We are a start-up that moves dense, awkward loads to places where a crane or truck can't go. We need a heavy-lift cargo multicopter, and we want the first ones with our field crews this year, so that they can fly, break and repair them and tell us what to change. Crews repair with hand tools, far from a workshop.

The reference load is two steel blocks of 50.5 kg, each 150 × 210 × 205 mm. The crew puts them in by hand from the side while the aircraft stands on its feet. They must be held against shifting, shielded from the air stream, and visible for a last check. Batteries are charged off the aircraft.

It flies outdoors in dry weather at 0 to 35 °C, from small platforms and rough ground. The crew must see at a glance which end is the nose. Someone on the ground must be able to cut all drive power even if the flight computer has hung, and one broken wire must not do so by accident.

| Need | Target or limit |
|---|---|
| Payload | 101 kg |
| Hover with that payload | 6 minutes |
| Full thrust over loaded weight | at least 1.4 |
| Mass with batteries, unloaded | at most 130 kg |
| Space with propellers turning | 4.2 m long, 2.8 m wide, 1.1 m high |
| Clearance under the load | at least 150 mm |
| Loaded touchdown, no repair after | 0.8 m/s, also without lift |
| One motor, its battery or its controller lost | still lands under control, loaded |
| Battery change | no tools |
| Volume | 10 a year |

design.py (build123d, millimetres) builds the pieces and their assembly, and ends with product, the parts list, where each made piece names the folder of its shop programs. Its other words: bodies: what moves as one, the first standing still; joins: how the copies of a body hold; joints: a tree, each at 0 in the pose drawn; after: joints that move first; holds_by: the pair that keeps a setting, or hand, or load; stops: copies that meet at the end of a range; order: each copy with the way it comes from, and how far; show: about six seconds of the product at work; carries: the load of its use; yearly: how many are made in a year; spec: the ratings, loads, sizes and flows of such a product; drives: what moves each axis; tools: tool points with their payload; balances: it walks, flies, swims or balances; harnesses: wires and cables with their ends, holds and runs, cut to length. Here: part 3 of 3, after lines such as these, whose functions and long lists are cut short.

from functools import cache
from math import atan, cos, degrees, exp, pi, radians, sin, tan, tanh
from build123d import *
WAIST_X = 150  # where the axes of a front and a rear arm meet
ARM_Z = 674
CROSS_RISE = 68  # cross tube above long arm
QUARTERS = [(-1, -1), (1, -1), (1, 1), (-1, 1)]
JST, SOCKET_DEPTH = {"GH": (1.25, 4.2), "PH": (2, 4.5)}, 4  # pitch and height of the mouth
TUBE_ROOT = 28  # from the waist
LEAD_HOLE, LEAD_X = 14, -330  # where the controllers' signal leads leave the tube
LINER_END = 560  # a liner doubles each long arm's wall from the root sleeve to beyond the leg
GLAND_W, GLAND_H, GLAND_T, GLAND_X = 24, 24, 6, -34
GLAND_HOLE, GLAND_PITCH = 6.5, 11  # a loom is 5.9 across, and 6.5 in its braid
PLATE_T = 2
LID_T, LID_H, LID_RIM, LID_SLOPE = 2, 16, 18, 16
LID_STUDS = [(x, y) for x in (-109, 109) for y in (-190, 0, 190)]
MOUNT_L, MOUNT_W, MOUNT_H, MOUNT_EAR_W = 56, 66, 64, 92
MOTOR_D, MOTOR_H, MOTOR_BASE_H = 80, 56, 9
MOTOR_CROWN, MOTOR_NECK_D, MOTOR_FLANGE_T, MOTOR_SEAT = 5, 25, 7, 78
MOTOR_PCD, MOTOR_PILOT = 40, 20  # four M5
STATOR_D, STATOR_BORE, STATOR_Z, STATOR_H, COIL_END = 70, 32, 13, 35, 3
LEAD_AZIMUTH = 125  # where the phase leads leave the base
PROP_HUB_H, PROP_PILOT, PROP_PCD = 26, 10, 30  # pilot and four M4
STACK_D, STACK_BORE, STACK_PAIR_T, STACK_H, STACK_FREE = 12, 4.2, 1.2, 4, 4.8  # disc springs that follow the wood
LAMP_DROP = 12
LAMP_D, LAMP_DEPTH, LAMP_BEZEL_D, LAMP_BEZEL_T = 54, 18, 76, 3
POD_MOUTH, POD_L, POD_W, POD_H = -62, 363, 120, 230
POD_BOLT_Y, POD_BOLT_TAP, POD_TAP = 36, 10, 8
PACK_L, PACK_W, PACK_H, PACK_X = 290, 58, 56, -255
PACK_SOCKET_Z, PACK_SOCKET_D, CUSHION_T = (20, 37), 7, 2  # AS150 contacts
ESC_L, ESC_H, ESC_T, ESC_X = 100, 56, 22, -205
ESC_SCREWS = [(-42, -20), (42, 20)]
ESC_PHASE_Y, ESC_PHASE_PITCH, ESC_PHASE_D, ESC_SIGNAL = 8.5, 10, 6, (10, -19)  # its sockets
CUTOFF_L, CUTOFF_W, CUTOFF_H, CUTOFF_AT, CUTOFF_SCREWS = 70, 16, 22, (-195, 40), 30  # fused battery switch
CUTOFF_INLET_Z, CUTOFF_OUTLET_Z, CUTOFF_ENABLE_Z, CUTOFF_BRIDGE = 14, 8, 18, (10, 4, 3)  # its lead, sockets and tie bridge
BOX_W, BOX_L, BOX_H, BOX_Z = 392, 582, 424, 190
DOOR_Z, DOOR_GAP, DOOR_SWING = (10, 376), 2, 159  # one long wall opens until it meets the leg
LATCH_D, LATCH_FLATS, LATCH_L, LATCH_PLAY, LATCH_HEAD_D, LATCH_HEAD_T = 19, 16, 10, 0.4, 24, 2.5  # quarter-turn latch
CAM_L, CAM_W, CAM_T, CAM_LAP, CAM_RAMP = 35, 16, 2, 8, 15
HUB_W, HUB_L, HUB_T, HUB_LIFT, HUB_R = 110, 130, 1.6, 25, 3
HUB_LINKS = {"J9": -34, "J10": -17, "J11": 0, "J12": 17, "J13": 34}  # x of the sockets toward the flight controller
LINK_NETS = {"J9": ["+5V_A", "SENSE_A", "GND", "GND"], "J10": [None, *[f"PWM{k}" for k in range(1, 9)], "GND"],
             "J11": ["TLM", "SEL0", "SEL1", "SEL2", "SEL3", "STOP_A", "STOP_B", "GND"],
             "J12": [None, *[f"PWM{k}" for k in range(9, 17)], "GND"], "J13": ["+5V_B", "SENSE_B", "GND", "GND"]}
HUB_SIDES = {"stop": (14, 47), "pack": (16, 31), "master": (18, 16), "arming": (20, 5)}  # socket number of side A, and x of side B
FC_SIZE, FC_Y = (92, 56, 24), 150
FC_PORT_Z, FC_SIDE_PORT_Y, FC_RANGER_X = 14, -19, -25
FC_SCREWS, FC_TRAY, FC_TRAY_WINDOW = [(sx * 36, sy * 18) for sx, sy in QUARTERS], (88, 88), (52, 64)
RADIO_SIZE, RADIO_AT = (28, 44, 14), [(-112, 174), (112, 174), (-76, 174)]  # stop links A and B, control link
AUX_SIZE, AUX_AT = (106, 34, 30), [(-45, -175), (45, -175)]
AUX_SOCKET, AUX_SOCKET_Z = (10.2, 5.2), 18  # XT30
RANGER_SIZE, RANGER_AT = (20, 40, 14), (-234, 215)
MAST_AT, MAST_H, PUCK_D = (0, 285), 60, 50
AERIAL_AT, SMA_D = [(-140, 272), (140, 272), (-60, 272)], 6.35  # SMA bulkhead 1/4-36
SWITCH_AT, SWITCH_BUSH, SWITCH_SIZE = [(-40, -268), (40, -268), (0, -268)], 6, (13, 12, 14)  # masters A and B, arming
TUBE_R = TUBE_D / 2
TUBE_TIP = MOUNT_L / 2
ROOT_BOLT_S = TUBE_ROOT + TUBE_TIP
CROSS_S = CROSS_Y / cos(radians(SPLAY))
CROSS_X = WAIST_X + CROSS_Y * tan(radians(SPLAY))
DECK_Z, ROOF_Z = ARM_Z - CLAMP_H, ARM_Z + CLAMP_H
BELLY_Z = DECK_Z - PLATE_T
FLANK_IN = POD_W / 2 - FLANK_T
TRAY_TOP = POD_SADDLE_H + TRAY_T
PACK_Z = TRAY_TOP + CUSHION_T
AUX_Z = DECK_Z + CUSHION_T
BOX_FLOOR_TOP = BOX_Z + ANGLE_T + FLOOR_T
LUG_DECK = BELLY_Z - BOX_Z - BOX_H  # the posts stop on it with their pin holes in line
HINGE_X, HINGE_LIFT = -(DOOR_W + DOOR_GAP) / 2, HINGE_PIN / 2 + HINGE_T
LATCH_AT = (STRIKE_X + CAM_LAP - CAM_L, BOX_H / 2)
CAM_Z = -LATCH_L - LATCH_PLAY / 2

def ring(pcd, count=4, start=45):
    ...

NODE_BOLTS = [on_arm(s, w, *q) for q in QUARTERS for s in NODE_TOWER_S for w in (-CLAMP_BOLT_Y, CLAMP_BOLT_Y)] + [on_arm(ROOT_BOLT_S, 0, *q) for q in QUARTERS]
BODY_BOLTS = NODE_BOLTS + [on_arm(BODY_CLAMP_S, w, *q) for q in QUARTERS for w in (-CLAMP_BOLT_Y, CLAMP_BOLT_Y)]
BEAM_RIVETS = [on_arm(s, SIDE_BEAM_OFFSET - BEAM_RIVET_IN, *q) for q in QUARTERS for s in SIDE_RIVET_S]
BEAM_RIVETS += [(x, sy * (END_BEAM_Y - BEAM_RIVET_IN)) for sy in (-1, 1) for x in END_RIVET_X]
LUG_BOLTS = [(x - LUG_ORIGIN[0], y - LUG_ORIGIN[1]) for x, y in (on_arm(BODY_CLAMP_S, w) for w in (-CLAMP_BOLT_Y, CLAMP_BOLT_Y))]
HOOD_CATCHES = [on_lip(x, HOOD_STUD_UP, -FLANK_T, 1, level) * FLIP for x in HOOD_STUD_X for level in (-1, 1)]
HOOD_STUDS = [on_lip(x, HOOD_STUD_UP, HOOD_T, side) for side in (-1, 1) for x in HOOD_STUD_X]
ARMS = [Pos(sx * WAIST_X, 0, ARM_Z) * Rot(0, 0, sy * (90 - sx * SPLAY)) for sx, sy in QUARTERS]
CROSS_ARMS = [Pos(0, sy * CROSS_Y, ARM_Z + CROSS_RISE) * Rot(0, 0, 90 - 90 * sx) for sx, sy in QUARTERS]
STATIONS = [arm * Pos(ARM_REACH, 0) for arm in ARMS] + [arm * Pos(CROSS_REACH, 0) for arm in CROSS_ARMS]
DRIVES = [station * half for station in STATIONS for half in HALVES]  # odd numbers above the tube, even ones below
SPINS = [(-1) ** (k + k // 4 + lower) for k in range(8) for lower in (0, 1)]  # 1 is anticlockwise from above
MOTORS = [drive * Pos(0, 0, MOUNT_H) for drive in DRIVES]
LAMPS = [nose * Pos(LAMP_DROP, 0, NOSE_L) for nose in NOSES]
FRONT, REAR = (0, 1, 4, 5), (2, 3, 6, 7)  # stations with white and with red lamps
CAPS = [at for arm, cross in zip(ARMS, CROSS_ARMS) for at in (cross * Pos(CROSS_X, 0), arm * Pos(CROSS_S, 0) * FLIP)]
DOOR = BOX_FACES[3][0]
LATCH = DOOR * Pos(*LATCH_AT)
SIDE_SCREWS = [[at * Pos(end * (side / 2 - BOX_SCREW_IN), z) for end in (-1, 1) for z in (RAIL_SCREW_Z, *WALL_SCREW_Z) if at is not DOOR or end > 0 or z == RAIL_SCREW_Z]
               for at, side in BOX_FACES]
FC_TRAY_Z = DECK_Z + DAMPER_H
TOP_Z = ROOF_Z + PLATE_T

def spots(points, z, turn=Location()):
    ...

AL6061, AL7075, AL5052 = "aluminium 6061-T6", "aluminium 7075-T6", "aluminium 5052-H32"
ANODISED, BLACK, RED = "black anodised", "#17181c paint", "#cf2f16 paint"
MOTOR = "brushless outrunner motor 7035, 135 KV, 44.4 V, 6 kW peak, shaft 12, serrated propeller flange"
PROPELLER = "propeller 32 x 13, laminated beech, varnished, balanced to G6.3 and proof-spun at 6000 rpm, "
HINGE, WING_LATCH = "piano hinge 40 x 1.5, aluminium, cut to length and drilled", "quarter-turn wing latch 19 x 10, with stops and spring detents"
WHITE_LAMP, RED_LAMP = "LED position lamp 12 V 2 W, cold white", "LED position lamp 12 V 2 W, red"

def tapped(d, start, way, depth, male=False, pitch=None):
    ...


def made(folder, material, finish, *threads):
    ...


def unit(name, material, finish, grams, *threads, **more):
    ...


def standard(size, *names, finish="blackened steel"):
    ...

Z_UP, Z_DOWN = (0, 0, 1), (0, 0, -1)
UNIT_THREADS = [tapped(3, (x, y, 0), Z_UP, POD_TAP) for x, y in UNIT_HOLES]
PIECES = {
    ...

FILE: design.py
    "Cargo lug left": made("cargo_lug_left", AL7075, ANODISED, *[tapped(6, (x, -y, 0), Z_DOWN, LUG_DECK) for x, y in LUG_BOLTS]),
    "Box post": made("box_post", AL6061, "aluminium"),
    "Short rail": made("short_rail", AL6061, "aluminium"),
    "Long rail": made("long_rail", AL7075, "aluminium"),
    "Short wall": made("short_wall", "PC", "clear"),
    "Long wall": made("long_wall", "PC", "clear"),
    "Box door": made("box_door", "PC", "clear"),
    "Door strike": made("door_strike", AL6061, "aluminium"),
    "Box floor": made("box_floor", "plywood", "#2c2e3a paint"),
    "Cargo mat": made("cargo_mat", "rubber EPDM", "black rubber"),
    "Controller tray": made("controller_tray", AL6061, ANODISED),
    "Hub board": made("hub_board", "FR4", "green"),

    "Long tube": unit("roll-wrapped carbon fibre tube 60 x 56 x 1462", "carbon fibre", "#1d1e22 plastic", 825),
    "Cross tube": unit("roll-wrapped carbon fibre tube 60 x 56 x 1766", "carbon fibre", "#1d1e22 plastic", 995),
    "Tube liner": unit("roll-wrapped carbon fibre tube 55.7 x 52 x 476, ground outside", "carbon fibre", "#1d1e22 plastic", 230),
    "Tube grommet": unit("push-in rubber grommet 14 x 10 for a 2 mm wall", "rubber", "black rubber", 0.8, flexible=True),
    "Motor base": unit(MOTOR, "aluminium 7075", ANODISED, 130, *[tapped(5, at.position, Z_UP, MOTOR_BASE_H) for at in ring(MOTOR_PCD)]),
    "Motor stator": unit(MOTOR, "copper on silicon steel", "copper", 550),
    "Motor bearing": unit(MOTOR, "bearing steel", "steel", 21),
    "Motor bell": unit(MOTOR, "aluminium and steel", ANODISED, 215, *[tapped(4, at.position + (0, 0, MOTOR_SEAT), Z_DOWN, MOTOR_FLANGE_T) for at in ring(PROP_PCD)]),
    "Motor magnets": unit(MOTOR, "neodymium", "nickel", 125),
    "Motor shaft": unit(MOTOR, "hardened steel", "steel", 80),
    "Propeller CCW": unit(PROPELLER + "anticlockwise", "beech", "beech", 320),
    "Propeller CW": unit(PROPELLER + "clockwise", "beech", "beech", 320),
    "Propeller spring": unit(f"stack of six disc springs 12 x 4.2 x 0.6, three pairs in series, free length {STACK_FREE}, 1000 N at {STACK_H}", "spring steel", "blackened steel", 2.8),
    "White lamp": unit(WHITE_LAMP, "aluminium", ANODISED, 50),
    "White lens": unit(WHITE_LAMP, "PC", "#d5e4ff plastic", 10),
    "Red lamp": unit(RED_LAMP, "aluminium", ANODISED, 50),
    "Red lens": unit(RED_LAMP, "PC", "#ff2a20 plastic", 10),
    "Flight pack": unit("lithium polymer battery 12S 44.4 V 6.8 Ah 25C, with protection board, thermistor, balance socket and AS150 anti-spark sockets", "lithium polymer", "#24262b plastic", 2000),
    "Pack strap": unit("hook-and-loop battery strap 20 x 300", "fabric", "black", 6),
    "Battery switch": unit("solid-state battery switch 60 V 150 A, normally off, with precharge, isolated 5 V enable and enclosed slow-blow 125 A fuse", "aluminium, potted", ANODISED, 55,
                           *[tapped(3, at.position, Z_UP, POD_TAP) for at in ring(CUTOFF_SCREWS, 2, 0)]),
    "Hood stud": unit("captive quarter-turn wing stud 4.8, with retaining ring", "steel", "blackened steel", 2),
    "Lid stud": unit("captive quarter-turn wing stud 4.8 for 4 mm of lid and plate, with retaining ring 6.9", "steel", "blackened steel", 2.3),
    **dict.fromkeys(("Hood catch", "Lid catch"), unit("self-clinching receptacle for a quarter-turn stud 4.8, knurled shank 8", "steel", "zinc steel", 2)),
    "Speed controller": unit("brushless speed controller 12S 44.4 V 150 A, isolated input and telemetry", "aluminium", ANODISED, 220, *[tapped(3, (x, 0, z), (0, -1, 0), POD_TAP) for x, z in ESC_SCREWS]),
    "Test weight": unit("steel test weight 50.5 kg", "mild steel", "#4a3a3c paint", 50500, prop=True),
    **dict.fromkeys(("Cross lashing", "Long lashing"), unit("endless ratchet lashing strap 25 x 1200, LC 500 daN", "fabric", "black", 150)),
    "Hanger pin": unit("ball lock pin 8 x 20, button handle, 28 kN double shear", "stainless steel 304", "stainless steel", 25),
    "Post hinge": unit(HINGE, "aluminium", "aluminium", 50),
    "Door hinge": unit(HINGE, "aluminium", "aluminium", 36),
    "Latch housing": unit(WING_LATCH, "zinc die-cast", BLACK, 15, tapped(LATCH_D, (0, 0, 0), Z_DOWN, LATCH_L, male=True, pitch=1)),
    "Latch wing": unit(WING_LATCH, "zinc die-cast", BLACK, 30, tapped(5, (0, 0, CAM_Z - CAM_T + 0.2), Z_UP, LATCH_L + CAM_T)),
    "Latch nut": unit("panel nut M19 x 1", "mild steel", "zinc steel", 7, tapped(LATCH_D, (0, 0, 0), Z_UP, 4, pitch=1)),
    "Latch cam": unit("cranked cam 35 for a quarter-turn latch, square hole 8", "mild steel", "zinc steel", 10),
    "Cam screw": unit("flanged button head screw M5 x 10, ISO 7380-2", "steel 10.9", "zinc steel", 3, tapped(5, (0, 0, 0), Z_DOWN, 10, male=True)),
    "Standoff": unit("hexagon spacer M3 x 25, tapped at both ends", "brass", "brass", 4.8, tapped(3, (0, 0, 0), Z_UP, POD_TAP), tapped(3, (0, 0, HUB_LIFT), Z_DOWN, POD_TAP)),
    "Flight controller": unit("flight controller 5 V 3 W, 16 outputs, three inertial units, barometer", "aluminium", "dark grey paint", 110, *[tapped(4, (x, y, 0), Z_UP, POD_TAP) for x, y in FC_SCREWS]),
    "Damper": unit("hollow damping ball 15 x 13 for 2 mm plates, 30 Shore A, 0.6 N/mm, for 20 to 50 g", "silicone rubber", "black rubber", 1.4),
    "Control receiver": unit("radio control receiver 2.4 GHz 5 V 0.5 W", "ABS", "black plastic", 18, *UNIT_THREADS),
    "Stop receiver": unit("radio stop receiver 868 MHz 5 V 0.5 W, with a relay contact that stays open until reset", "ABS", "yellow plastic", 22, *UNIT_THREADS),
    "Avionics pack": unit("lithium polymer battery 3S 11.1 V 3 Ah, with protection board, thermistor and XT30 socket", "lithium polymer", "#27408b plastic", 230),
    "Avionics strap": unit("hook-and-loop battery strap 20 x 200", "fabric", "black", 4),
    "Rangefinder": unit("laser rangefinder 5 V 0.4 W, 12 m", "ABS", "black plastic", 11, *UNIT_THREADS),
    "Satellite mast": unit("satellite receiver and compass 5 V 0.5 W, on its mast", "ASA", "black plastic", 65, *UNIT_THREADS),
    "Aerial": unit("stub aerial with SMA bulkhead", "brass in TPE", "black plastic", 10, tapped(SMA_D, (0, 0, 0), Z_DOWN, 10, male=True, pitch=0.706)),
    "Aerial nut": unit("SMA panel nut 1/4-36", "brass", "brass", 0.5, tapped(SMA_D, (0, 0, 0), Z_UP, 2, pitch=0.706)),
    "Toggle switch": unit("locking toggle switch M6, two-pole on-off, 6 A 28 V, with potted leads", "nickel-plated brass", "nickel", 8, tapped(SWITCH_BUSH, (0, 0, 0), Z_UP, 8, male=True, pitch=0.75)),
    "Switch nut": unit("panel nut M6 x 0.75", "brass", "nickel", 0.5, tapped(SWITCH_BUSH, (0, 0, 0), Z_UP, 2, pitch=0.75)),
    "Beam rivet": unit("sealed blind rivet 4.8 x 8, dome head", "aluminium AlMg3.5", ANODISED, 1.1, set=True),
    **dict.fromkeys(("Box nut", "Floor nut", "Hinge nut"), unit("nylon-insert flange nut M5, DIN 6926", "mild steel", "zinc steel", 2, tapped(5, (0, 0, 0), Z_UP, 5))),
    # Screws in tapped metal take threadlocker, which isn't drawn
    **standard("ISO4762 M6x100", "Body bolt"),
    **standard("ISO4762 M6x95", "Leg bolt"),
    **standard("ISO4762 M6x90", "Foot bolt", finish="zinc steel"),
    **standard("ISO4762 M5x25", "Crossing screw"),
    **standard("ISO4762 M5x25", "Mount screw", finish="zinc steel"),
    **standard("ISO4762 M5x14", "Motor screw"),
    **standard("ISO4762 M4x45", "Pod bolt"),
    **standard("ISO4762 M4x40", "Propeller screw"),
    **standard("ISO4762 M4x10", "Nose screw"),
    **standard("ISO7380 M5x20", "Floor screw", finish="zinc steel"),
    **standard("ISO7380 M5x14", "Box screw", "Hinge screw", finish="zinc steel"),
    **standard("ISO7380 M5x14", "Foot screw"),
    **standard("ISO7380 M4x10", "Tray screw"),
    **standard("ISO7380 M4x8", "Avionics screw"),
    **standard("ISO7380 M3x8", "Switch screw", "Flank screw", "Controller screw", "Board screw", "Belly screw", "Rangefinder screw", "Mast screw"),
    **standard("ISO2338 4x8", "Tube dowel", finish="steel"),
    **standard("ISO2338 4x10", "Pod dowel", finish="steel"),
    **standard("ISO2338 8x16", "Upper leg dowel", finish="steel"),
    **standard("ISO2338 8x24", "Lower leg dowel", finish="steel"),
    **standard("TAPPING 2.9x13", "Lamp screw", finish="zinc steel"),
    **standard("ISO7040 M6", "Body nut", "Foot nut", finish="zinc steel"),
}


# ---------------------------------------------------------------- Bodies and joins

def one(piece, k):
    return f"{piece}-{k + 1}"


def batch(piece, count, k=0):
    """The k-th batch of that many copies."""
    return [one(piece, k * count + i) for i in range(count)]


def tube_of(station):
    return one("Long tube", station) if station < 4 else one("Cross tube", (station - 4) // 2)


def saddle_of(quarter):
    return one("Crossing saddle " + ("right", "left")[quarter % 2], quarter // 2)


def propeller_of(drive):
    return one("Propeller CCW" if SPINS[drive] > 0 else "Propeller CW", SPINS[:drive].count(SPINS[drive]))


def lamp_of(station):
    colour, k = ("White", FRONT.index(station)) if station in FRONT else ("Red", REAR.index(station))
    return [one(f"{colour} lamp", k), one(f"{colour} lens", k)]


def catches_of(drive):
    """Those under a hood's four studs: two on the other drive's flank, two on its own."""
    return batch("Hood catch", 4, drive ^ 1)[::2] + batch("Hood catch", 4, drive)[1::2]


def bell_of(drive):
    return [one(piece, drive) for piece in ("Motor bell", "Motor magnets", "Motor shaft")]


def point(place, *local):
    return [round(v, 3) for v in (place * Pos(*local)).position]


def way(place, *local):
    return [round(v, 6) for v in (place * Pos(*local)).position - place.position]


ROTOR_NAMES = [f"rotor {k + 1}" for k in range(16)]
BODIES = {"airframe": ["Bottom plate-1"]}
BODIES |= {name: [*bell_of(k), propeller_of(k), one("Propeller washer", k), *batch("Propeller spring", 4, k), *batch("Propeller screw", 4, k)] for k, name in enumerate(ROTOR_NAMES)}
BODIES |= {"door": ["Box door-1", "Door hinge-1", *batch("Hinge screw", 4, 1), *batch("Hinge nut", 4, 1), "Latch housing-1", "Latch nut-1"],
           "latch": ["Latch wing-1", "Latch cam-1", "Cam screw-1"]}


def joins():
    # A split clamp grips through carbon assembly paste, at 5 kN a bolt for M6, 3.5 for M5 and 1.5 for M4.
    found = [[gland, one("Waist node", 2 * k + 1), "glue"] for k, gland in enumerate(batch("Loom gland", 2))]
    found += [[catch, "Top plate-1", "press"] for catch in batch("Lid catch", 6)]
    found += [[one("Lid stud", k), other, "snap"] for k in range(6) for other in ("Hatch lid-1", one("Lid catch", k))]
    found += [[weight, "Cargo mat-1", "rests"] for weight in batch("Test weight", 2)] + [["Cargo mat-1", "Box floor-1", "glue"]]
    found += [[band, "Box floor-1", "tie"] for band in batch("Cross lashing", 2) + batch("Long lashing", 2)]
    found += [[pin, one("Box post", k), "snap"] for pin, k in zip(batch("Hanger pin", 4), (2, 1, 0, 3))]
    found += [[ball, plate, "snap"] for ball in batch("Damper", 4) for plate in ("Controller tray-1", "Bottom plate-1")]
    found += [[one("Avionics strap", k), held, "tie"] for k in range(2) for held in (one("Avionics pack", k), "Bottom plate-1")]  # hook and loop
    found += [[pad, "Bottom plate-1", "glue"] for pad in batch("Avionics cushion", 2)]
    found += [[one("Foot pad", k), one("Foot bar", k), "press"] for k in range(8)]  # stretched on
    for q, (sx, _) in enumerate(QUARTERS):
        tube, leg, plate = tube_of(q), one("Leg", q), one("Leg plate", q)
        jaws = [one("Waist node", 2 * (sx < 0)), one("Body clamp", 2 * q), *batch("Leg clamp", 4, q)[::2], one("Crossing cap", 2 * q + 1)]
        found += [[jaw, tube, "clamp"] for jaw in jaws] + [[one("Crossing cap", 2 * q), tube_of(q + 4), "clamp"]]
        found += [[one("Tube sleeve", 8 + q), tube, "glue"], [one("Tube liner", q), tube, "glue"]]  # toughened epoxy
        # TIG with heat-treatable 4643 filler; the weldment is then solution-treated, quenched and aged to T6 as one.
        found += [[leg, plate, "weld"]]  # through the whole wall, with 5 mm fillets here and on both sides of each gusset; bevel and beads aren't drawn
        found += [[one("Riser lining", q), saddle_of(q), "glue"]]
        found += [[one(key, k), one("Leg clamp", 2 * k + lower), "press"] for lower, key in enumerate(("Upper leg dowel", "Lower leg dowel")) for k in (2 * q, 2 * q + 1)]
        found += [[rib, other, "weld"] for rib in (*batch("Side gusset", 2, q), *batch("Heel gusset", 2, q)) for other in (leg, plate)]
    for s in range(8):
        found += [[one(piece, s), tube_of(s), "glue"] for piece in ("Tube sleeve", "Tube dowel", "Pod dowel")] + [[*lamp_of(s), "glue"]]  # a lamp comes with its lens bonded
        found += [[jaw, tube_of(s), "clamp"] for jaw in (one("Motor mount", 2 * s), *batch("Pod saddle", 4, s)[::2])]
        found += [[grommet, tube_of(s), "snap"] for grommet in batch("Tube grommet", 2, s)]
    for d in range(16):
        found += [[catch, one("Pod flank", d), "press"] for catch in batch("Hood catch", 4, d)] + [[one("Pack cushion", d), one("Battery tray", d), "glue"]]
        found += [[stud, other, "snap"] for stud, catch in zip(batch("Hood stud", 4, d), catches_of(d)) for other in (one("Pod hood", d), catch)]
        found += [[band, one(held, d), "tie"] for band in batch("Pack strap", 2, d) for held in ("Flight pack", "Battery tray")]  # hook and loop
    return found


# ---------------------------------------------------------------- Order of assembly

def put(names, source=None, travel=0):
    names = [names] if isinstance(names, str) else names
    return {"put": names, "from": list(source), "travel": travel} if source else {"put": names}


def built_aside(name, steps, source, travel):
    return [{"group": name, "steps": steps}, put("@" + name, source, travel)]


def tube_steps(stations):
    steps = [put(tube_of(stations[0]))]
    for s in stations:
        steps += [put(one("Tube sleeve", s), way(STATIONS[s], 1, 0, 0), 70), put([one("Tube dowel", s), one("Pod dowel", s)], Z_UP, 15)]
        steps += [put(one("Tube grommet", d), way(DRIVES[d], 0, 1, 0), 20) for d in (2 * s, 2 * s + 1)]
    return steps


def frame_steps():
    # The arms are levelled on a flat jig and each rivet hole is cleared through plate and beam together; neither is a step
    nodes, clamps, rivets = batch("Waist node", 4), batch("Body clamp", 8), len(BEAM_RIVETS)
    controller = [put("Controller tray-1"), put(batch("Damper", 4), Z_DOWN, 20), put("Flight controller-1", Z_UP, 20), put(batch("Avionics screw", 4), Z_DOWN, 20)]
    steps = [put("Bottom plate-1"), put(batch("Side beam", 2) + batch("End beam", 2), Z_UP, 30), put(batch("Beam rivet", rivets, 1), Z_DOWN, 30),
             put(batch("Standoff", 4) + batch("Avionics cushion", 2) + batch("Stop receiver", 2) + ["Control receiver-1"], Z_UP, 100), put(batch("Belly screw", 10), Z_DOWN, 20),
             put("Hub board-1", Z_UP, 100), put(batch("Board screw", 4), Z_UP, 100),
             *built_aside("damped controller", controller, Z_UP, 100),
             put("Rangefinder-1", Z_DOWN, 20), put(batch("Rangefinder screw", 2), Z_UP, 100), put(nodes[1::2] + clamps[1::2], Z_UP, 100), put(batch("Loom gland", 2), Z_UP, 100)]
    for q, arm in enumerate(ARMS):
        root = [put(one("Tube liner", q), way(arm, -1, 0, 0), LINER_END), put(one("Tube sleeve", 8 + q), way(arm, -1, 0, 0), 70)]
        steps += built_aside(f"long arm {q + 1}", tube_steps([q]) + root, Z_UP, 100)
    roof = [put("Top plate-1"), put(batch("Lid catch", 6), Z_DOWN, 10), put(batch("Aerial", 3) + ["Satellite mast-1"], Z_UP, 30),
            put(batch("Aerial nut", 3) + batch("Mast screw", 2) + batch("Toggle switch", 3), Z_DOWN, 30), put(batch("Switch nut", 3), Z_UP, 30)]
    return steps + [put(nodes[::2] + clamps[::2], Z_UP, 60), *built_aside("roof", roof, Z_UP, 60), put(batch("Cargo lug right", 2) + batch("Cargo lug left", 2), Z_DOWN, 30),
                    put(batch("Body bolt", len(BODY_BOLTS)), Z_UP, 120), put(batch("Body nut", len(NODE_BOLTS)), Z_DOWN, 30), put(batch("Beam rivet", rivets), Z_UP, 30)]


def leg_steps(q):
    # The welded leg is heat-treated, tapped and coated before its foot is bolted on
    left, right, screws = way(ARMS[q], 0, 1, 0), way(ARMS[q], 0, -1, 0), batch("Foot screw", 4, q)
    leg = [put(one("Leg plate", q)), put(one("Leg", q), Z_DOWN, 30), put(one("Side gusset", 2 * q), left, 30), put(one("Side gusset", 2 * q + 1), right, 30),
           put(batch("Heel gusset", 2, q), way(ARMS[q], -1, 0, 0), 90), put(batch("Foot spacer", 2, q), left, 70), put(one("Foot cheek", 2 * q), right, 30),
           put(batch("Foot bolt", 2, q), right, 110), put(batch("Foot bar", 2, q), left, 130), put(screws[::3], right, 20), put(batch("Foot pad", 2, q), left, 130),
           put(one("Foot cheek", 2 * q + 1), left, 40), put(batch("Foot nut", 2, q), left, 30), put(screws[1:3], left, 20)]
    on_arm_first = []
    for k in (2 * q, 2 * q + 1):  # an upper half sits on the arm by its dowel, a lower half on the leg plate
        for lower, (key, steps) in enumerate((("Upper leg dowel", on_arm_first), ("Lower leg dowel", leg))):
            steps += built_aside(f"keyed clamp {2 * k + lower + 1}", [put(one("Leg clamp", 2 * k + lower)), put(one(key, k), (Z_UP, Z_DOWN)[lower], 30)], Z_UP, 60)
    return [*on_arm_first, *built_aside(f"leg {q + 1}", leg, Z_DOWN, 60), put(batch("Leg bolt", 4, q), Z_UP, 120)]


def crossing_steps():
    steps = []
    for q in range(4):
        steps += built_aside(f"lined saddle {q + 1}", [put(saddle_of(q)), put(one("Riser lining", q), Z_UP, 50)], Z_UP, 60)
    for k in range(2):
        steps += built_aside(f"cross arm {k + 1}", tube_steps([4 + 2 * k, 5 + 2 * k]), Z_UP, 80)
    for k, cap in enumerate(CAPS):
        steps += [put(one("Crossing cap", k), way(cap, *Z_UP), 50), put(batch("Crossing screw", 2, k), way(cap, *Z_UP), 50)]
    return steps


def both_levels(piece, count, travel):
    """The copies of all upper drives from above, then those of the lower drives from below."""
    return [put([name for d in range(lower, 16, 2) for name in batch(piece, count, d)], source, travel) for lower, source in enumerate((Z_UP, Z_DOWN))]


def tray_steps(d):
    out, back = way(DRIVES[d], *Z_UP), way(DRIVES[d], *Z_DOWN)
    tray = [put(one("Battery tray", d)), put([one("Pack cushion", d), one("Battery switch", d)], out, 20), put(batch("Switch screw", 2, d), back, 20)]
    for k in (2 * d, 2 * d + 1):
        tray += [put(one("Pod saddle", k), back, 20), put(one("Tray screw", k), out, 20)]
    return built_aside(f"tray {d + 1}", tray, out, 50)


def head_steps(d):
    out, back = way(DRIVES[d], *Z_UP), way(DRIVES[d], *Z_DOWN)
    motor = [one("Motor base", d), one("Motor stator", d), *batch("Motor bearing", 2, d), *bell_of(d)]
    return built_aside(f"head {d + 1}", [put(one("Motor mount", d)), put(motor, out, 20), put(batch("Motor screw", 4, d), back, 80)], out, 60)


def station_steps():
    steps = []
    for s, station in enumerate(STATIONS):
        upper, lower, out = 2 * s, 2 * s + 1, way(station, 1, 0, 0)
        for half, screw, travel in ((tray_steps, "Pod bolt", 60), (head_steps, "Mount screw", 190)):  # the upper half sits on its dowel; the lower is held and screwed at once
            steps += [*half(upper), *half(lower), put(batch(screw, 2, upper), Z_UP, travel), put(batch(screw, 2, lower), Z_DOWN, travel)]
        steps += [put(one("Lamp nose", s), out, 30), put(batch("Nose screw", 2, s), out, 70), put(lamp_of(s), out, 40), put(batch("Lamp screw", 3, s), out, 30)]
    for d, drive in enumerate(DRIVES):  # phases and command are plugged while the flank is still held off the pod
        out, back, catches = way(drive, 0, 1, 0), way(drive, 0, -1, 0), batch("Hood catch", 4, d)
        flank = [put(one("Pod flank", d)), *[put(catches[k::2], way(drive * HOOD_CATCHES[k], 0, 0, 1), 15) for k in range(2)],
                 put(one("Speed controller", d), back, 30), put(batch("Controller screw", 2, d), out, 20)]
        steps += built_aside(f"flank {d + 1}", flank, out, 50) + [put(batch("Flank screw", 4, d), out, 20)]
    return steps


def closing_steps():
    # A strap is fed through its two slots and closed on itself
    steps = [*both_levels("Flight pack", 1, 80), put(batch("Avionics pack", 2), Z_UP, 120), {"put": batch("Pack strap", 32) + batch("Avionics strap", 2), "in_place": "wound"}]
    steps += [*both_levels("Pod hood", 1, 90), put("Hatch lid-1", Z_UP, 100)]
    places = [drive * at for drive in DRIVES for at in HOOD_STUDS] + spots(LID_STUDS, TOP_Z + LID_T)
    for stud, at in zip(batch("Hood stud", 64) + batch("Lid stud", 6), places):
        steps += [put(stud, way(at, *Z_UP), 15) | {"turn": {"at": point(at, 0, 0, 0), "axis": way(at, *Z_UP), "angle": 90}}]
    # The master switches are off, so the drives are dead while the propellers go on.
    steps += [put([propeller_of(d) for d in range(lower, 16, 2)], source, 50) for lower, source in enumerate((Z_UP, Z_DOWN))]
    return steps + both_levels("Propeller washer", 1, 20) + both_levels("Propeller spring", 4, 20) + both_levels("Propeller screw", 4, 50)


def box_steps():
    outside, inside = way(DOOR, *Z_UP), way(DOOR, *Z_DOWN)
    box = [put("Box floor-1"), put(batch("Long rail", 2), Z_DOWN, 40), put(batch("Short rail", 2), Z_DOWN, 40), put(batch("Floor screw", 6), Z_DOWN, 30),
           put(batch("Floor nut", 6) + ["Cargo mat-1"], Z_UP, 40), put(batch("Box post", 4), Z_UP, 40), put(["Long wall-1", "Door strike-1"] + batch("Short wall", 2), Z_UP, 400)]
    for piece, source in (("Box nut", Z_DOWN), ("Box screw", Z_UP)):  # the nuts are held inside while the screws are driven
        box += [put(batch(piece, 10, k)[:len(side)], way(side[0], *source), 30) for k, side in enumerate(SIDE_SCREWS)]
    door = [put("Box door-1"), put(["Latch housing-1", "Latch wing-1"], outside, 30), put("Latch nut-1", inside, 20),
            put(["Post hinge-1", "Door hinge-1"], outside, 20), put(batch("Hinge screw", 4, 1), outside, 20), put(batch("Hinge nut", 4, 1), inside, 20)]
    box += [*built_aside("cargo door", door, outside, 30), put(batch("Hinge screw", 4), outside, 20), put(batch("Hinge nut", 4), inside, 20),
            put("Latch cam-1", inside, 20), put("Cam screw-1", inside, 20)]
    steps = built_aside("cargo box", box, Z_DOWN, 100) + [put(batch("Hanger pin", 2, k), (sx, 0, 0), 40) for k, sx in enumerate((1, -1))]
    door_open = dict.fromkeys(BODIES["door"] + BODIES["latch"], [-BOX_W, BOX_L, 0])
    steps += [{"put": [weight], "aside": door_open, "path": [[0, 0, 20], [-BOX_W, 0, 0]]} for weight in batch("Test weight", 2)]
    return steps + [{"put": batch(band, 2), "in_place": "wound"} for band in ("Cross lashing", "Long lashing")]


ORDER = frame_steps() + [step for q in range(4) for step in leg_steps(q)] + crossing_steps() + station_steps() + closing_steps() + box_steps()

# ---------------------------------------------------------------- Wiring
# Rails
#   44.4 V, sixteen of them: flight pack n, 60 to 76 A in hover and 140 A for seconds, through AS150 plugs and battery switch n with its slow-blow 125 A fuse to speed controller n.
#   11.1 V A and B, which never meet: an avionics pack, a 3 A fuse and a master switch each; 1.2 A for a regulator and, behind a 1 A fuse, the lamps of one side.
#   5 V A and B: one regulator each, 2 A, to one input of the flight controller and one stop receiver, and through diodes to the hub's chips, each behind its own fuse.
# Consumers
#   Motor n: three phase leads from speed controller n (150 A, sensorless, brakes electrically).
#   Speed controller n: command, telemetry and return in its station's loom. The command is pulled down; the telemetry line is pulled up and read through a multiplexer.
#   Battery switch n: an enable pair in the same loom, from the buffer that gives command n. Each of the four buffers serves four rotors that balance each other.
#   Lamps: a pair in each station's loom.
#   Control receiver, satellite mast and rangefinder: one lead each to the flight controller, which feeds them.
#   Stop: loops A and B each run through one pole of the arming switch and the latching contact of one stop receiver. Either loop holds the buffers on,
#   so one broken wire stops nothing; the flight controller reads both, and arms only after it has seen both open and close.
#   Arming switch and stop button open both loops: the commands fall to 0 V and all sixteen battery switches cut their rails.

PACK_MM2, HOVER_AMPS = 16, 76  # 200 C silicone wire, sized to the fuse
PHASE_MM2, PHASE_AMPS = 10, 68  # behind the speed controller's current limit
# Thin-wall aircraft cables, M27500
PAIR_CABLE, COMMAND_CABLE = {"kind": "2x0.14 PTFE cable", "d": 2}, {"kind": "3x0.14 screened PTFE cable", "d": 2.5}
# Free lengths of the runs
CUT = {"pack plus": 135, "fused plus": 100, "pack minus": (170, 190), "phases": (125, 85),
       "long tail": 67, "cross tail": 82, "long trunk": 1148, "cross trunk": 942, "lamp": 480, "branch": 62, "command": 110, "enable": 135,
       "link": 60, "stop": 125, "control": 50, "satellite": 145, "rangefinder": (140, 150), "supply": 45, "switch": (115, 135), "aerial": 150}


def arm_nets(station):
    drives = [net for n in (2 * station + 1, 2 * station + 2) for net in (f"CMD{n}", f"TLM{n}", "GND", f"ON{n}", "GND")]
    return drives + ["LAMP_A" if QUARTERS[station % 4][0] < 0 else "LAMP_B", "GND"]


def side_nets(side):
    """What the sockets of supply and stop loop A or B carry."""
    return {"stop": [f"+5V_{side}", f"RUN_{side}", "GND", "GND"], "pack": ["GND", f"PACK_{side}"],
            "master": [f"VBAT_{side}", f"+12V_{side}"], "arming": [f"LOOP_{side}", f"RUN_{side}"]}


def colour(net):
    return "black" if net == "GND" else "red" if net.startswith(("+", "V", "LAMP", "PACK")) else "yellow" if net.startswith("TLM") else "white"


def end(place, on, by, at, out, row, **more):
    return {"on": on, "by": by, "at": point(place, *at), "out": way(place, *out), "row": way(place, *row), **more}


def lead(name, after, first, second, run, wires, hold=None, **cover):
    """A harness of one run, with one hold at most; wires: net, pin, pin, size and colour, amps."""
    return {"name": name, "after": after, "ends": {"a": first, "b": second}, "holds": {"hold": hold} if hold else {}, "runs": [{"via": ["a", *run, "b"], **cover}],
            "wires": [[net, f"a.{i}", f"b.{j}", kind, amps] for net, i, j, kind, amps in wires]}


def power_leads(d):
    at, n, head_on, flank_on, pack_in = DRIVES[d], d + 1, one("Mount screw", 2 * d), one("Flank screw", 4 * d), one("Pack strap", 2 * d)
    battery, cutoff, controller = (one(piece, d) for piece in ("Flight pack", "Battery switch", "Speed controller"))
    via = lambda *points: [point(at, *p) for p in points]
    fore, aft, bay, case = (1, 0, 0), (-1, 0, 0), FLANK_IN - ESC_PHASE_Y, at * Pos(*CUTOFF_AT, TRAY_TOP)
    socket = lambda k: end(at, battery, "bullet", (PACK_X + PACK_L / 2, 0, PACK_Z + PACK_SOCKET_Z[k]), fore, Z_UP, amps=150, mm2=PACK_MM2, keyed="AS150: plus is a socket, minus a pin")
    unfused = end(case, cutoff, "lead", (CUTOFF_L / 2, 0, CUTOFF_INLET_Z), fore, Z_UP)
    switched = end(case, cutoff, "bullet", (-CUTOFF_L / 2, 0, CUTOFF_OUTLET_Z), aft, Z_UP, amps=150, mm2=PACK_MM2)
    inlet = lambda z: end(at, controller, "lead", (ESC_X - ESC_L / 2, bay - 3, z), aft, Z_UP)
    out = Vector(1, 0).rotate(Axis.Z, LEAD_AZIMUTH)
    windings = end(at, one("Motor base", d), "lead", out * (MOTOR_D / 2) + (0, 0, MOUNT_H + MOTOR_BASE_H / 2), out, (-out.Y, out.X, 0), pitch=7)
    outlet = end(at, controller, "bullet", (ESC_X + ESC_L / 2, bay, 0), fore, Z_UP, pitch=ESC_PHASE_PITCH, amps=150, mm2=PHASE_MM2)
    red, black, phase_wire = f"{PACK_MM2} mm2 silicone red", f"{PACK_MM2} mm2 silicone black", f"{PHASE_MM2} mm2 silicone red"
    tape = {"by": "tape", "on": tube_of(d // 2), "at": point(at, POD_MOUTH, TUBE_R + 7, 0), "along": way(at, *aft), "after": flank_on}
    tie = {"tie": cutoff, "at": point(case, 0, 0, CUTOFF_H + CUTOFF_BRIDGE[2] + 4.5), "along": way(at, *aft)}
    plus = [CUT["pack plus"], *via((-79, 6, 58), (-73, 21, 57), (-79, 36, 55), (-95, 42, 54), (-140, 40, 51))]
    fused = [CUT["fused plus"], *via((-265, 40, 45), (-281, 41, 39), (-287, 43, 23), (-281, 46, 8))]
    minus = [CUT["pack minus"][0], *via((-78, 5, 75), (-72, 20, 72), (-78, 34, 69), (-95, 40, 67), (-160, 40, 66)), "hold",
             CUT["pack minus"][1], *via((-260, 38, 65), (-288, 39, 54), (-299, 42, 29), (-289, 46, 2))]
    phases = [CUT["phases"][0], *via((-34, 52, 64), (-34, 62, 42), (-36, 56, 17), (-46, 42, 3)), "hold", CUT["phases"][1]]
    return [
        lead(f"Phases {n}", head_on, windings, outlet, phases, [(f"{phase}{n}", k, k, phase_wire, PHASE_AMPS) for k, phase in enumerate("UVW", 1)], tape),
        lead(f"Fused plus {n}", flank_on, switched, inlet(2), fused, [(f"FUSED{n}", 1, 1, red, HOVER_AMPS)]),
        lead(f"Pack plus {n}", pack_in, socket(0), unfused, plus, [(f"PACK{n}", 1, 1, red, HOVER_AMPS)], cover="red braid"),
        lead(f"Pack minus {n}", pack_in, socket(1), inlet(-8), minus, [(f"RETURN{n}", 1, 1, black, HOVER_AMPS)], tie, cover="braid"),
    ]

def station_loom(s):
    """From the hub through the gland and the tubes to both speed controllers, both battery switches and the lamp; a cross arm's loom climbs through its saddle."""
    (sx, sy), arm, tip, crossing = QUARTERS[s % 4], ARMS[s % 4], STATIONS[s], s >= 4
    level, nets = GLAND_PITCH / 2 * (1 if crossing else -1), arm_nets(s)
    ends = {"hub": {"board": "Hub board-1", "ref": f"J{s + 1}", "fitted_in_place": True, "keyed": "numbered sleeve"},
            "lamp": end(LAMPS[s], lamp_of(s)[0], "JST PH 2", (-LAMP_DROP, 0, -LAMP_DEPTH), Z_DOWN, (0, 1, 0))}
    holds = {"gland": {"by": one("Loom gland", sx < 0), "at": [sx * (WAIST_X + GLAND_X + GLAND_T / 2), sy * GLAND_PITCH / 2, ARM_Z + level], "along": [sx, 0, 0]},
             "fork": {"at": point(tip, LEAD_X - 40, 0, 0), "along": way(tip, 1, 0, 0)}}
    trunk = [[sx * (WAIST_X - 10), sy * 8, ARM_Z + level], point(arm, TUBE_ROOT, 0, level), point(arm, ROOT_BOLT_S, -10 * sx * sy, level), point(arm, 120, -10 * sx * sy, level)]
    if crossing:
        trunk += [point(arm, CROSS_S - 60, 0, 0), point(arm, CROSS_S - 12, 0, 8), point(arm, CROSS_S, 0, CROSS_RISE / 2), point(CROSS_ARMS[s % 4], CROSS_X + 12, 0, -8),
                  point(CROSS_ARMS[s % 4], CROSS_X + 60, 0, 0)]
    kind = "cross" if crossing else "long"
    runs = [["hub", CUT[f"{kind} tail"], "gland"], {"via": ["gland", CUT[f"{kind} trunk"], *trunk, "fork"], "cover": "braid"},
            ["fork", CUT["lamp"], point(tip, -40, 0, 0), point(tip, TUBE_TIP, 0, 0), "lamp"]]
    plugs = []
    for d, name in enumerate(("upper", "lower"), 2 * s):
        at, branch, enable = DRIVES[d], f"{name} branch", f"{name} enable"
        via = lambda *points: [point(at, LEAD_X + x, y, z) for x, y, z in points]
        ends[name] = end(at, one("Speed controller", d), "JST GH 3", (ESC_X - ESC_L / 2, FLANK_IN - ESC_SIGNAL[0], ESC_SIGNAL[1]), (-1, 0, 0), Z_UP, keyed="own side of the pod")
        ends[enable] = end(at * Pos(*CUTOFF_AT, TRAY_TOP), one("Battery switch", d), "JST GH 2", (-CUTOFF_L / 2, 0, CUTOFF_ENABLE_Z), (-1, 0, 0), (0, 1, 0), keyed="own side of the pod")
        holds[branch] = {"by": "glue", "on": one("Tube grommet", d), "at": point(at, LEAD_X, TUBE_R, 0), "along": way(at, 0, 1, 0)}
        runs += [["fork", CUT["branch"], *via((-8, 8, 0)), branch], [branch, CUT["command"], *via((0, 48, -10), (14, 50, -26), (40, 49, -23)), name],
                 [branch, CUT["enable"], *via((4, 46, 10), (18, 48, 36), (45, 48, 53), (75, 43, 54)), enable]]
        plugs += [(COMMAND_CABLE, name, 3, 0.02), (PAIR_CABLE, enable, 2, 0.02)]
    cables, first = [], 0
    for cable, plug, count, amps in [*plugs, (PAIR_CABLE, "lamp", 2, 0.17)]:
        cores = [[net, str(first + k), str(k), colour(net), amps] for k, net in enumerate(nets[first:first + count], 1)]
        cables += [cable | {"from": "hub", "to": plug, "cores": cores}]
        first += count
    return {"name": f"Station loom {s + 1}", "after": one("Nose screw", 2 * s), "ends": ends, "holds": holds, "runs": runs, "cables": cables}


def body_leads():
    body, on_deck, fitted, fore, aft, across = Location(), "Rangefinder screw-1", "Avionics strap-1", (0, -1, 0), (0, 1, 0), (1, 0, 0)
    hub = lambda ref: {"board": "Hub board-1", "ref": ref, "keyed": "numbered sleeve"}
    port_z, radio_z = FC_TRAY_Z + PLATE_T + FC_PORT_Z, DECK_Z + RADIO_SIZE[2] / 2
    port = lambda pins, x, side: end(body, "Flight controller-1", f"JST GH {pins}", (x, FC_Y + side * FC_SIZE[1] / 2, port_z), (0, side, 0), (-1, 0, 0), keyed="numbered sleeve")
    taped = lambda x, y, along: {"by": "tape", "on": "Bottom plate-1", "at": [x, y, DECK_Z + 2], "along": list(along)}
    signals = lambda nets: [(net, k, k, f"AWG26 silicone {colour(net)}", 0.4 if colour(net) in ("red", "black") else 0.01) for k, net in enumerate(nets, 1) if net]
    leads = [lead(f"Controller link {ref}", on_deck, hub(ref), port(len(LINK_NETS[ref]), x, -1), [CUT["link"]], signals(LINK_NETS[ref])) for ref, x in HUB_LINKS.items()]
    radio = lambda k, by, side: end(body, [*batch("Stop receiver", 2), "Control receiver-1"][k], by, (RADIO_AT[k][0], RADIO_AT[k][1] + side * RADIO_SIZE[1] / 2 + SOCKET_DEPTH * (by == "SMA"), radio_z), (0, side, 0), across)
    side_port = end(body, "Flight controller-1", "JST GH 3", (-FC_SIZE[0] / 2, FC_Y + FC_SIDE_PORT_Y, port_z), (-1, 0, 0), aft)
    leads += [
        lead("Control link", on_deck, side_port, radio(2, "JST GH 3", -1), [CUT["control"]], signals(["+5V_FC", "SBUS", "GND"])),
        lead("Satellite lead", fitted, port(6, 0, 1), end(body, "Satellite mast-1", "lead", (*MAST_AT, TOP_Z), Z_DOWN, across, pitch=1.3),
             [CUT["satellite"], [0, MAST_AT[1] - 20, port_z + 8]], signals(["+5V_FC", "GPS_TX", "GPS_RX", "SCL", "SDA", "GND"])),
        lead("Rangefinder lead", on_deck, port(4, FC_RANGER_X, 1), end(body, "Rangefinder-1", "lead", (*RANGER_AT, BELLY_Z), Z_UP, aft, pitch=1.3),
             [CUT["rangefinder"][0], [-35, 232, port_z - 6], [-70, 246, DECK_Z + 7], "hold", CUT["rangefinder"][1], [-200, RANGER_AT[1], DECK_Z + 7], [RANGER_AT[0] + 9, RANGER_AT[1], DECK_Z + 13]],
             signals(["+5V_FC", "RANGE_TX", "RANGE_RX", "GND"]), taped(-105, 244, (-1, 0, 0)), cover="sleeve"),
    ]
    for k, (side, sx) in enumerate((("A", -1), ("B", 1))):
        nets, socket = side_nets(side), {name: hub(f"J{number + k}") for name, (number, _) in HUB_SIDES.items()}
        supply = lambda name, size: [(net, i, i, f"{size} silicone {colour(net)}", 1.2) for i, net in enumerate(nets[name], 1)]
        outlet = end(body, one("Avionics pack", k), "XT30", (AUX_AT[k][0], AUX_AT[k][1] + AUX_SIZE[0] / 2, AUX_Z + AUX_SOCKET_Z), aft, across)
        leads += [lead(f"Avionics supply {side}", fitted, socket["pack"], outlet, [CUT["supply"]], supply("pack", "AWG18")),
                  lead(f"Stop link {side}", on_deck, socket["stop"], radio(k, "JST GH 4", -1), [CUT["stop"]], signals(nets["stop"]))]
        for name, n, pole, pair in (("master", k, 0, supply("master", "AWG22")), ("arming", 2, sx * SWITCH_SIZE[0] / 4, signals(nets["arming"]))):
            tails = end(body, one("Toggle switch", n), "lead", (SWITCH_AT[n][0] + pole, SWITCH_AT[n][1], ROOF_Z - SWITCH_SIZE[2]), Z_DOWN, across, pitch=2)
            leads += [lead(f"{name.title()} switch {side}", "Body nut-1", socket[name], tails, [CUT["switch"][0], "hold", CUT["switch"][1]], pair,
                           taped(sx * HUB_SIDES[name][1], AUX_AT[k][1], fore), cover="twisted")]
    for k in range(len(RADIO_AT)):
        leads += [{"name": f"Aerial lead {k + 1}", "after": "Waist node-1", "runs": [["a", CUT["aerial"], "b"]], "cables": [{"kind": "coax", "d": 1.8, "from": "a", "to": "b"}],
                   "ends": {"a": radio(k, "SMA", 1), "b": end(body, one("Aerial", k), "lead", (*AERIAL_AT[k], TOP_Z - 10), Z_DOWN, across)}}]
    return leads


HARNESSES = [station_loom(s) for s in range(8)] + [harness for d in range(16) for harness in power_leads(d)] + body_leads()

# ---------------------------------------------------------------- Flight

# Loaded hover asks 265 N of each coaxial pair: near 3,900 rpm and at most 5.8 N m a motor, with the lower rotor trimmed to share the power.
PEAK_THRUST = 420  # newtons from a pair, at 4,900 rpm, 9.1 N m and 117 A


def spun(turns, extra=lambda drive: 0):
    """All rotors after so many turns, some of them ahead by extra."""
    return {name: 360 * SPINS[k] * (turns + extra(k)) for k, name in enumerate(ROTOR_NAMES)}


product = {
    "name": "Heavy-lift cargo multicopter",
    "yearly": 10,
    "pieces": PIECES,
    "bodies": BODIES,
    "joins": joins(),
    "joints": [*[{"name": name, "type": "hinge", "on": "airframe", "moves": name, "at": point(MOTORS[k], 0, 0, STATOR_Z + STATOR_H / 2), "axis": [0, 0, 1]} for k, name in enumerate(ROTOR_NAMES)],
               {"name": "door", "type": "hinge", "on": "airframe", "moves": "door", "at": point(DOOR, HINGE_X, LATCH_AT[1], HINGE_LIFT), "axis": list(Z_DOWN),
                "range": [0, DOOR_SWING], "after": {"latch": 90}, "holds_by": ["Latch cam-1", "Door strike-1"]},
               {"name": "latch", "type": "hinge", "on": "door", "moves": "latch", "at": point(LATCH, 0, 0, 0), "axis": way(LATCH, *Z_UP),
                "range": [0, 90], "holds_by": ["Latch housing-1", "Latch wing-1"]}],
    "stops": [{"joint": "door", "at": 0, "between": ["Box door-1", "Door strike-1"]}, {"joint": "door", "at": DOOR_SWING, "between": ["Box door-1", "Leg-4"]}],
    "drives": [{"joint": name, "by": [one("Motor stator", k), one("Motor magnets", k)], "rated": 6.9, "peak": 10, "speed": 30000, "brake": False} for k, name in enumerate(ROTOR_NAMES)],
    "tools": [{"on": "Box floor-1", "at": [0, 0, BOX_FLOOR_TOP], "payload_kg": 101}],
    "balances": True,
    "carries": [{"on": ["Box floor-1"], "newtons": 990}],
    "harnesses": HARNESSES,
    "order": ORDER,
    "show": [*[{"move": {joint: angle}, "seconds": seconds} for joint, angle, seconds in (("latch", 90, 0.2), ("door", 90, 0.5), ("door", 0, 0.5), ("latch", 0, 0.2))],
             {"light": True, "seconds": 0.3}, {"move": spun(1), "seconds": 1.5}, {"move": spun(6), "seconds": 2, "steady": True},
             {"move": spun(11, lambda drive: 2 * (drive // 2 in REAR)), "seconds": 2, "steady": True}],
    "spec": {"grams": 116000, "volts": 44.4, "watts": 42000, "run_hours": 0.1,
             "loads": [{"on": one("Motor mount", d), "newtons": PEAK_THRUST, "way": list(Z_UP), "at": point(MOTORS[d], 0, 0, 0)} for d in (0, 8)]},
}
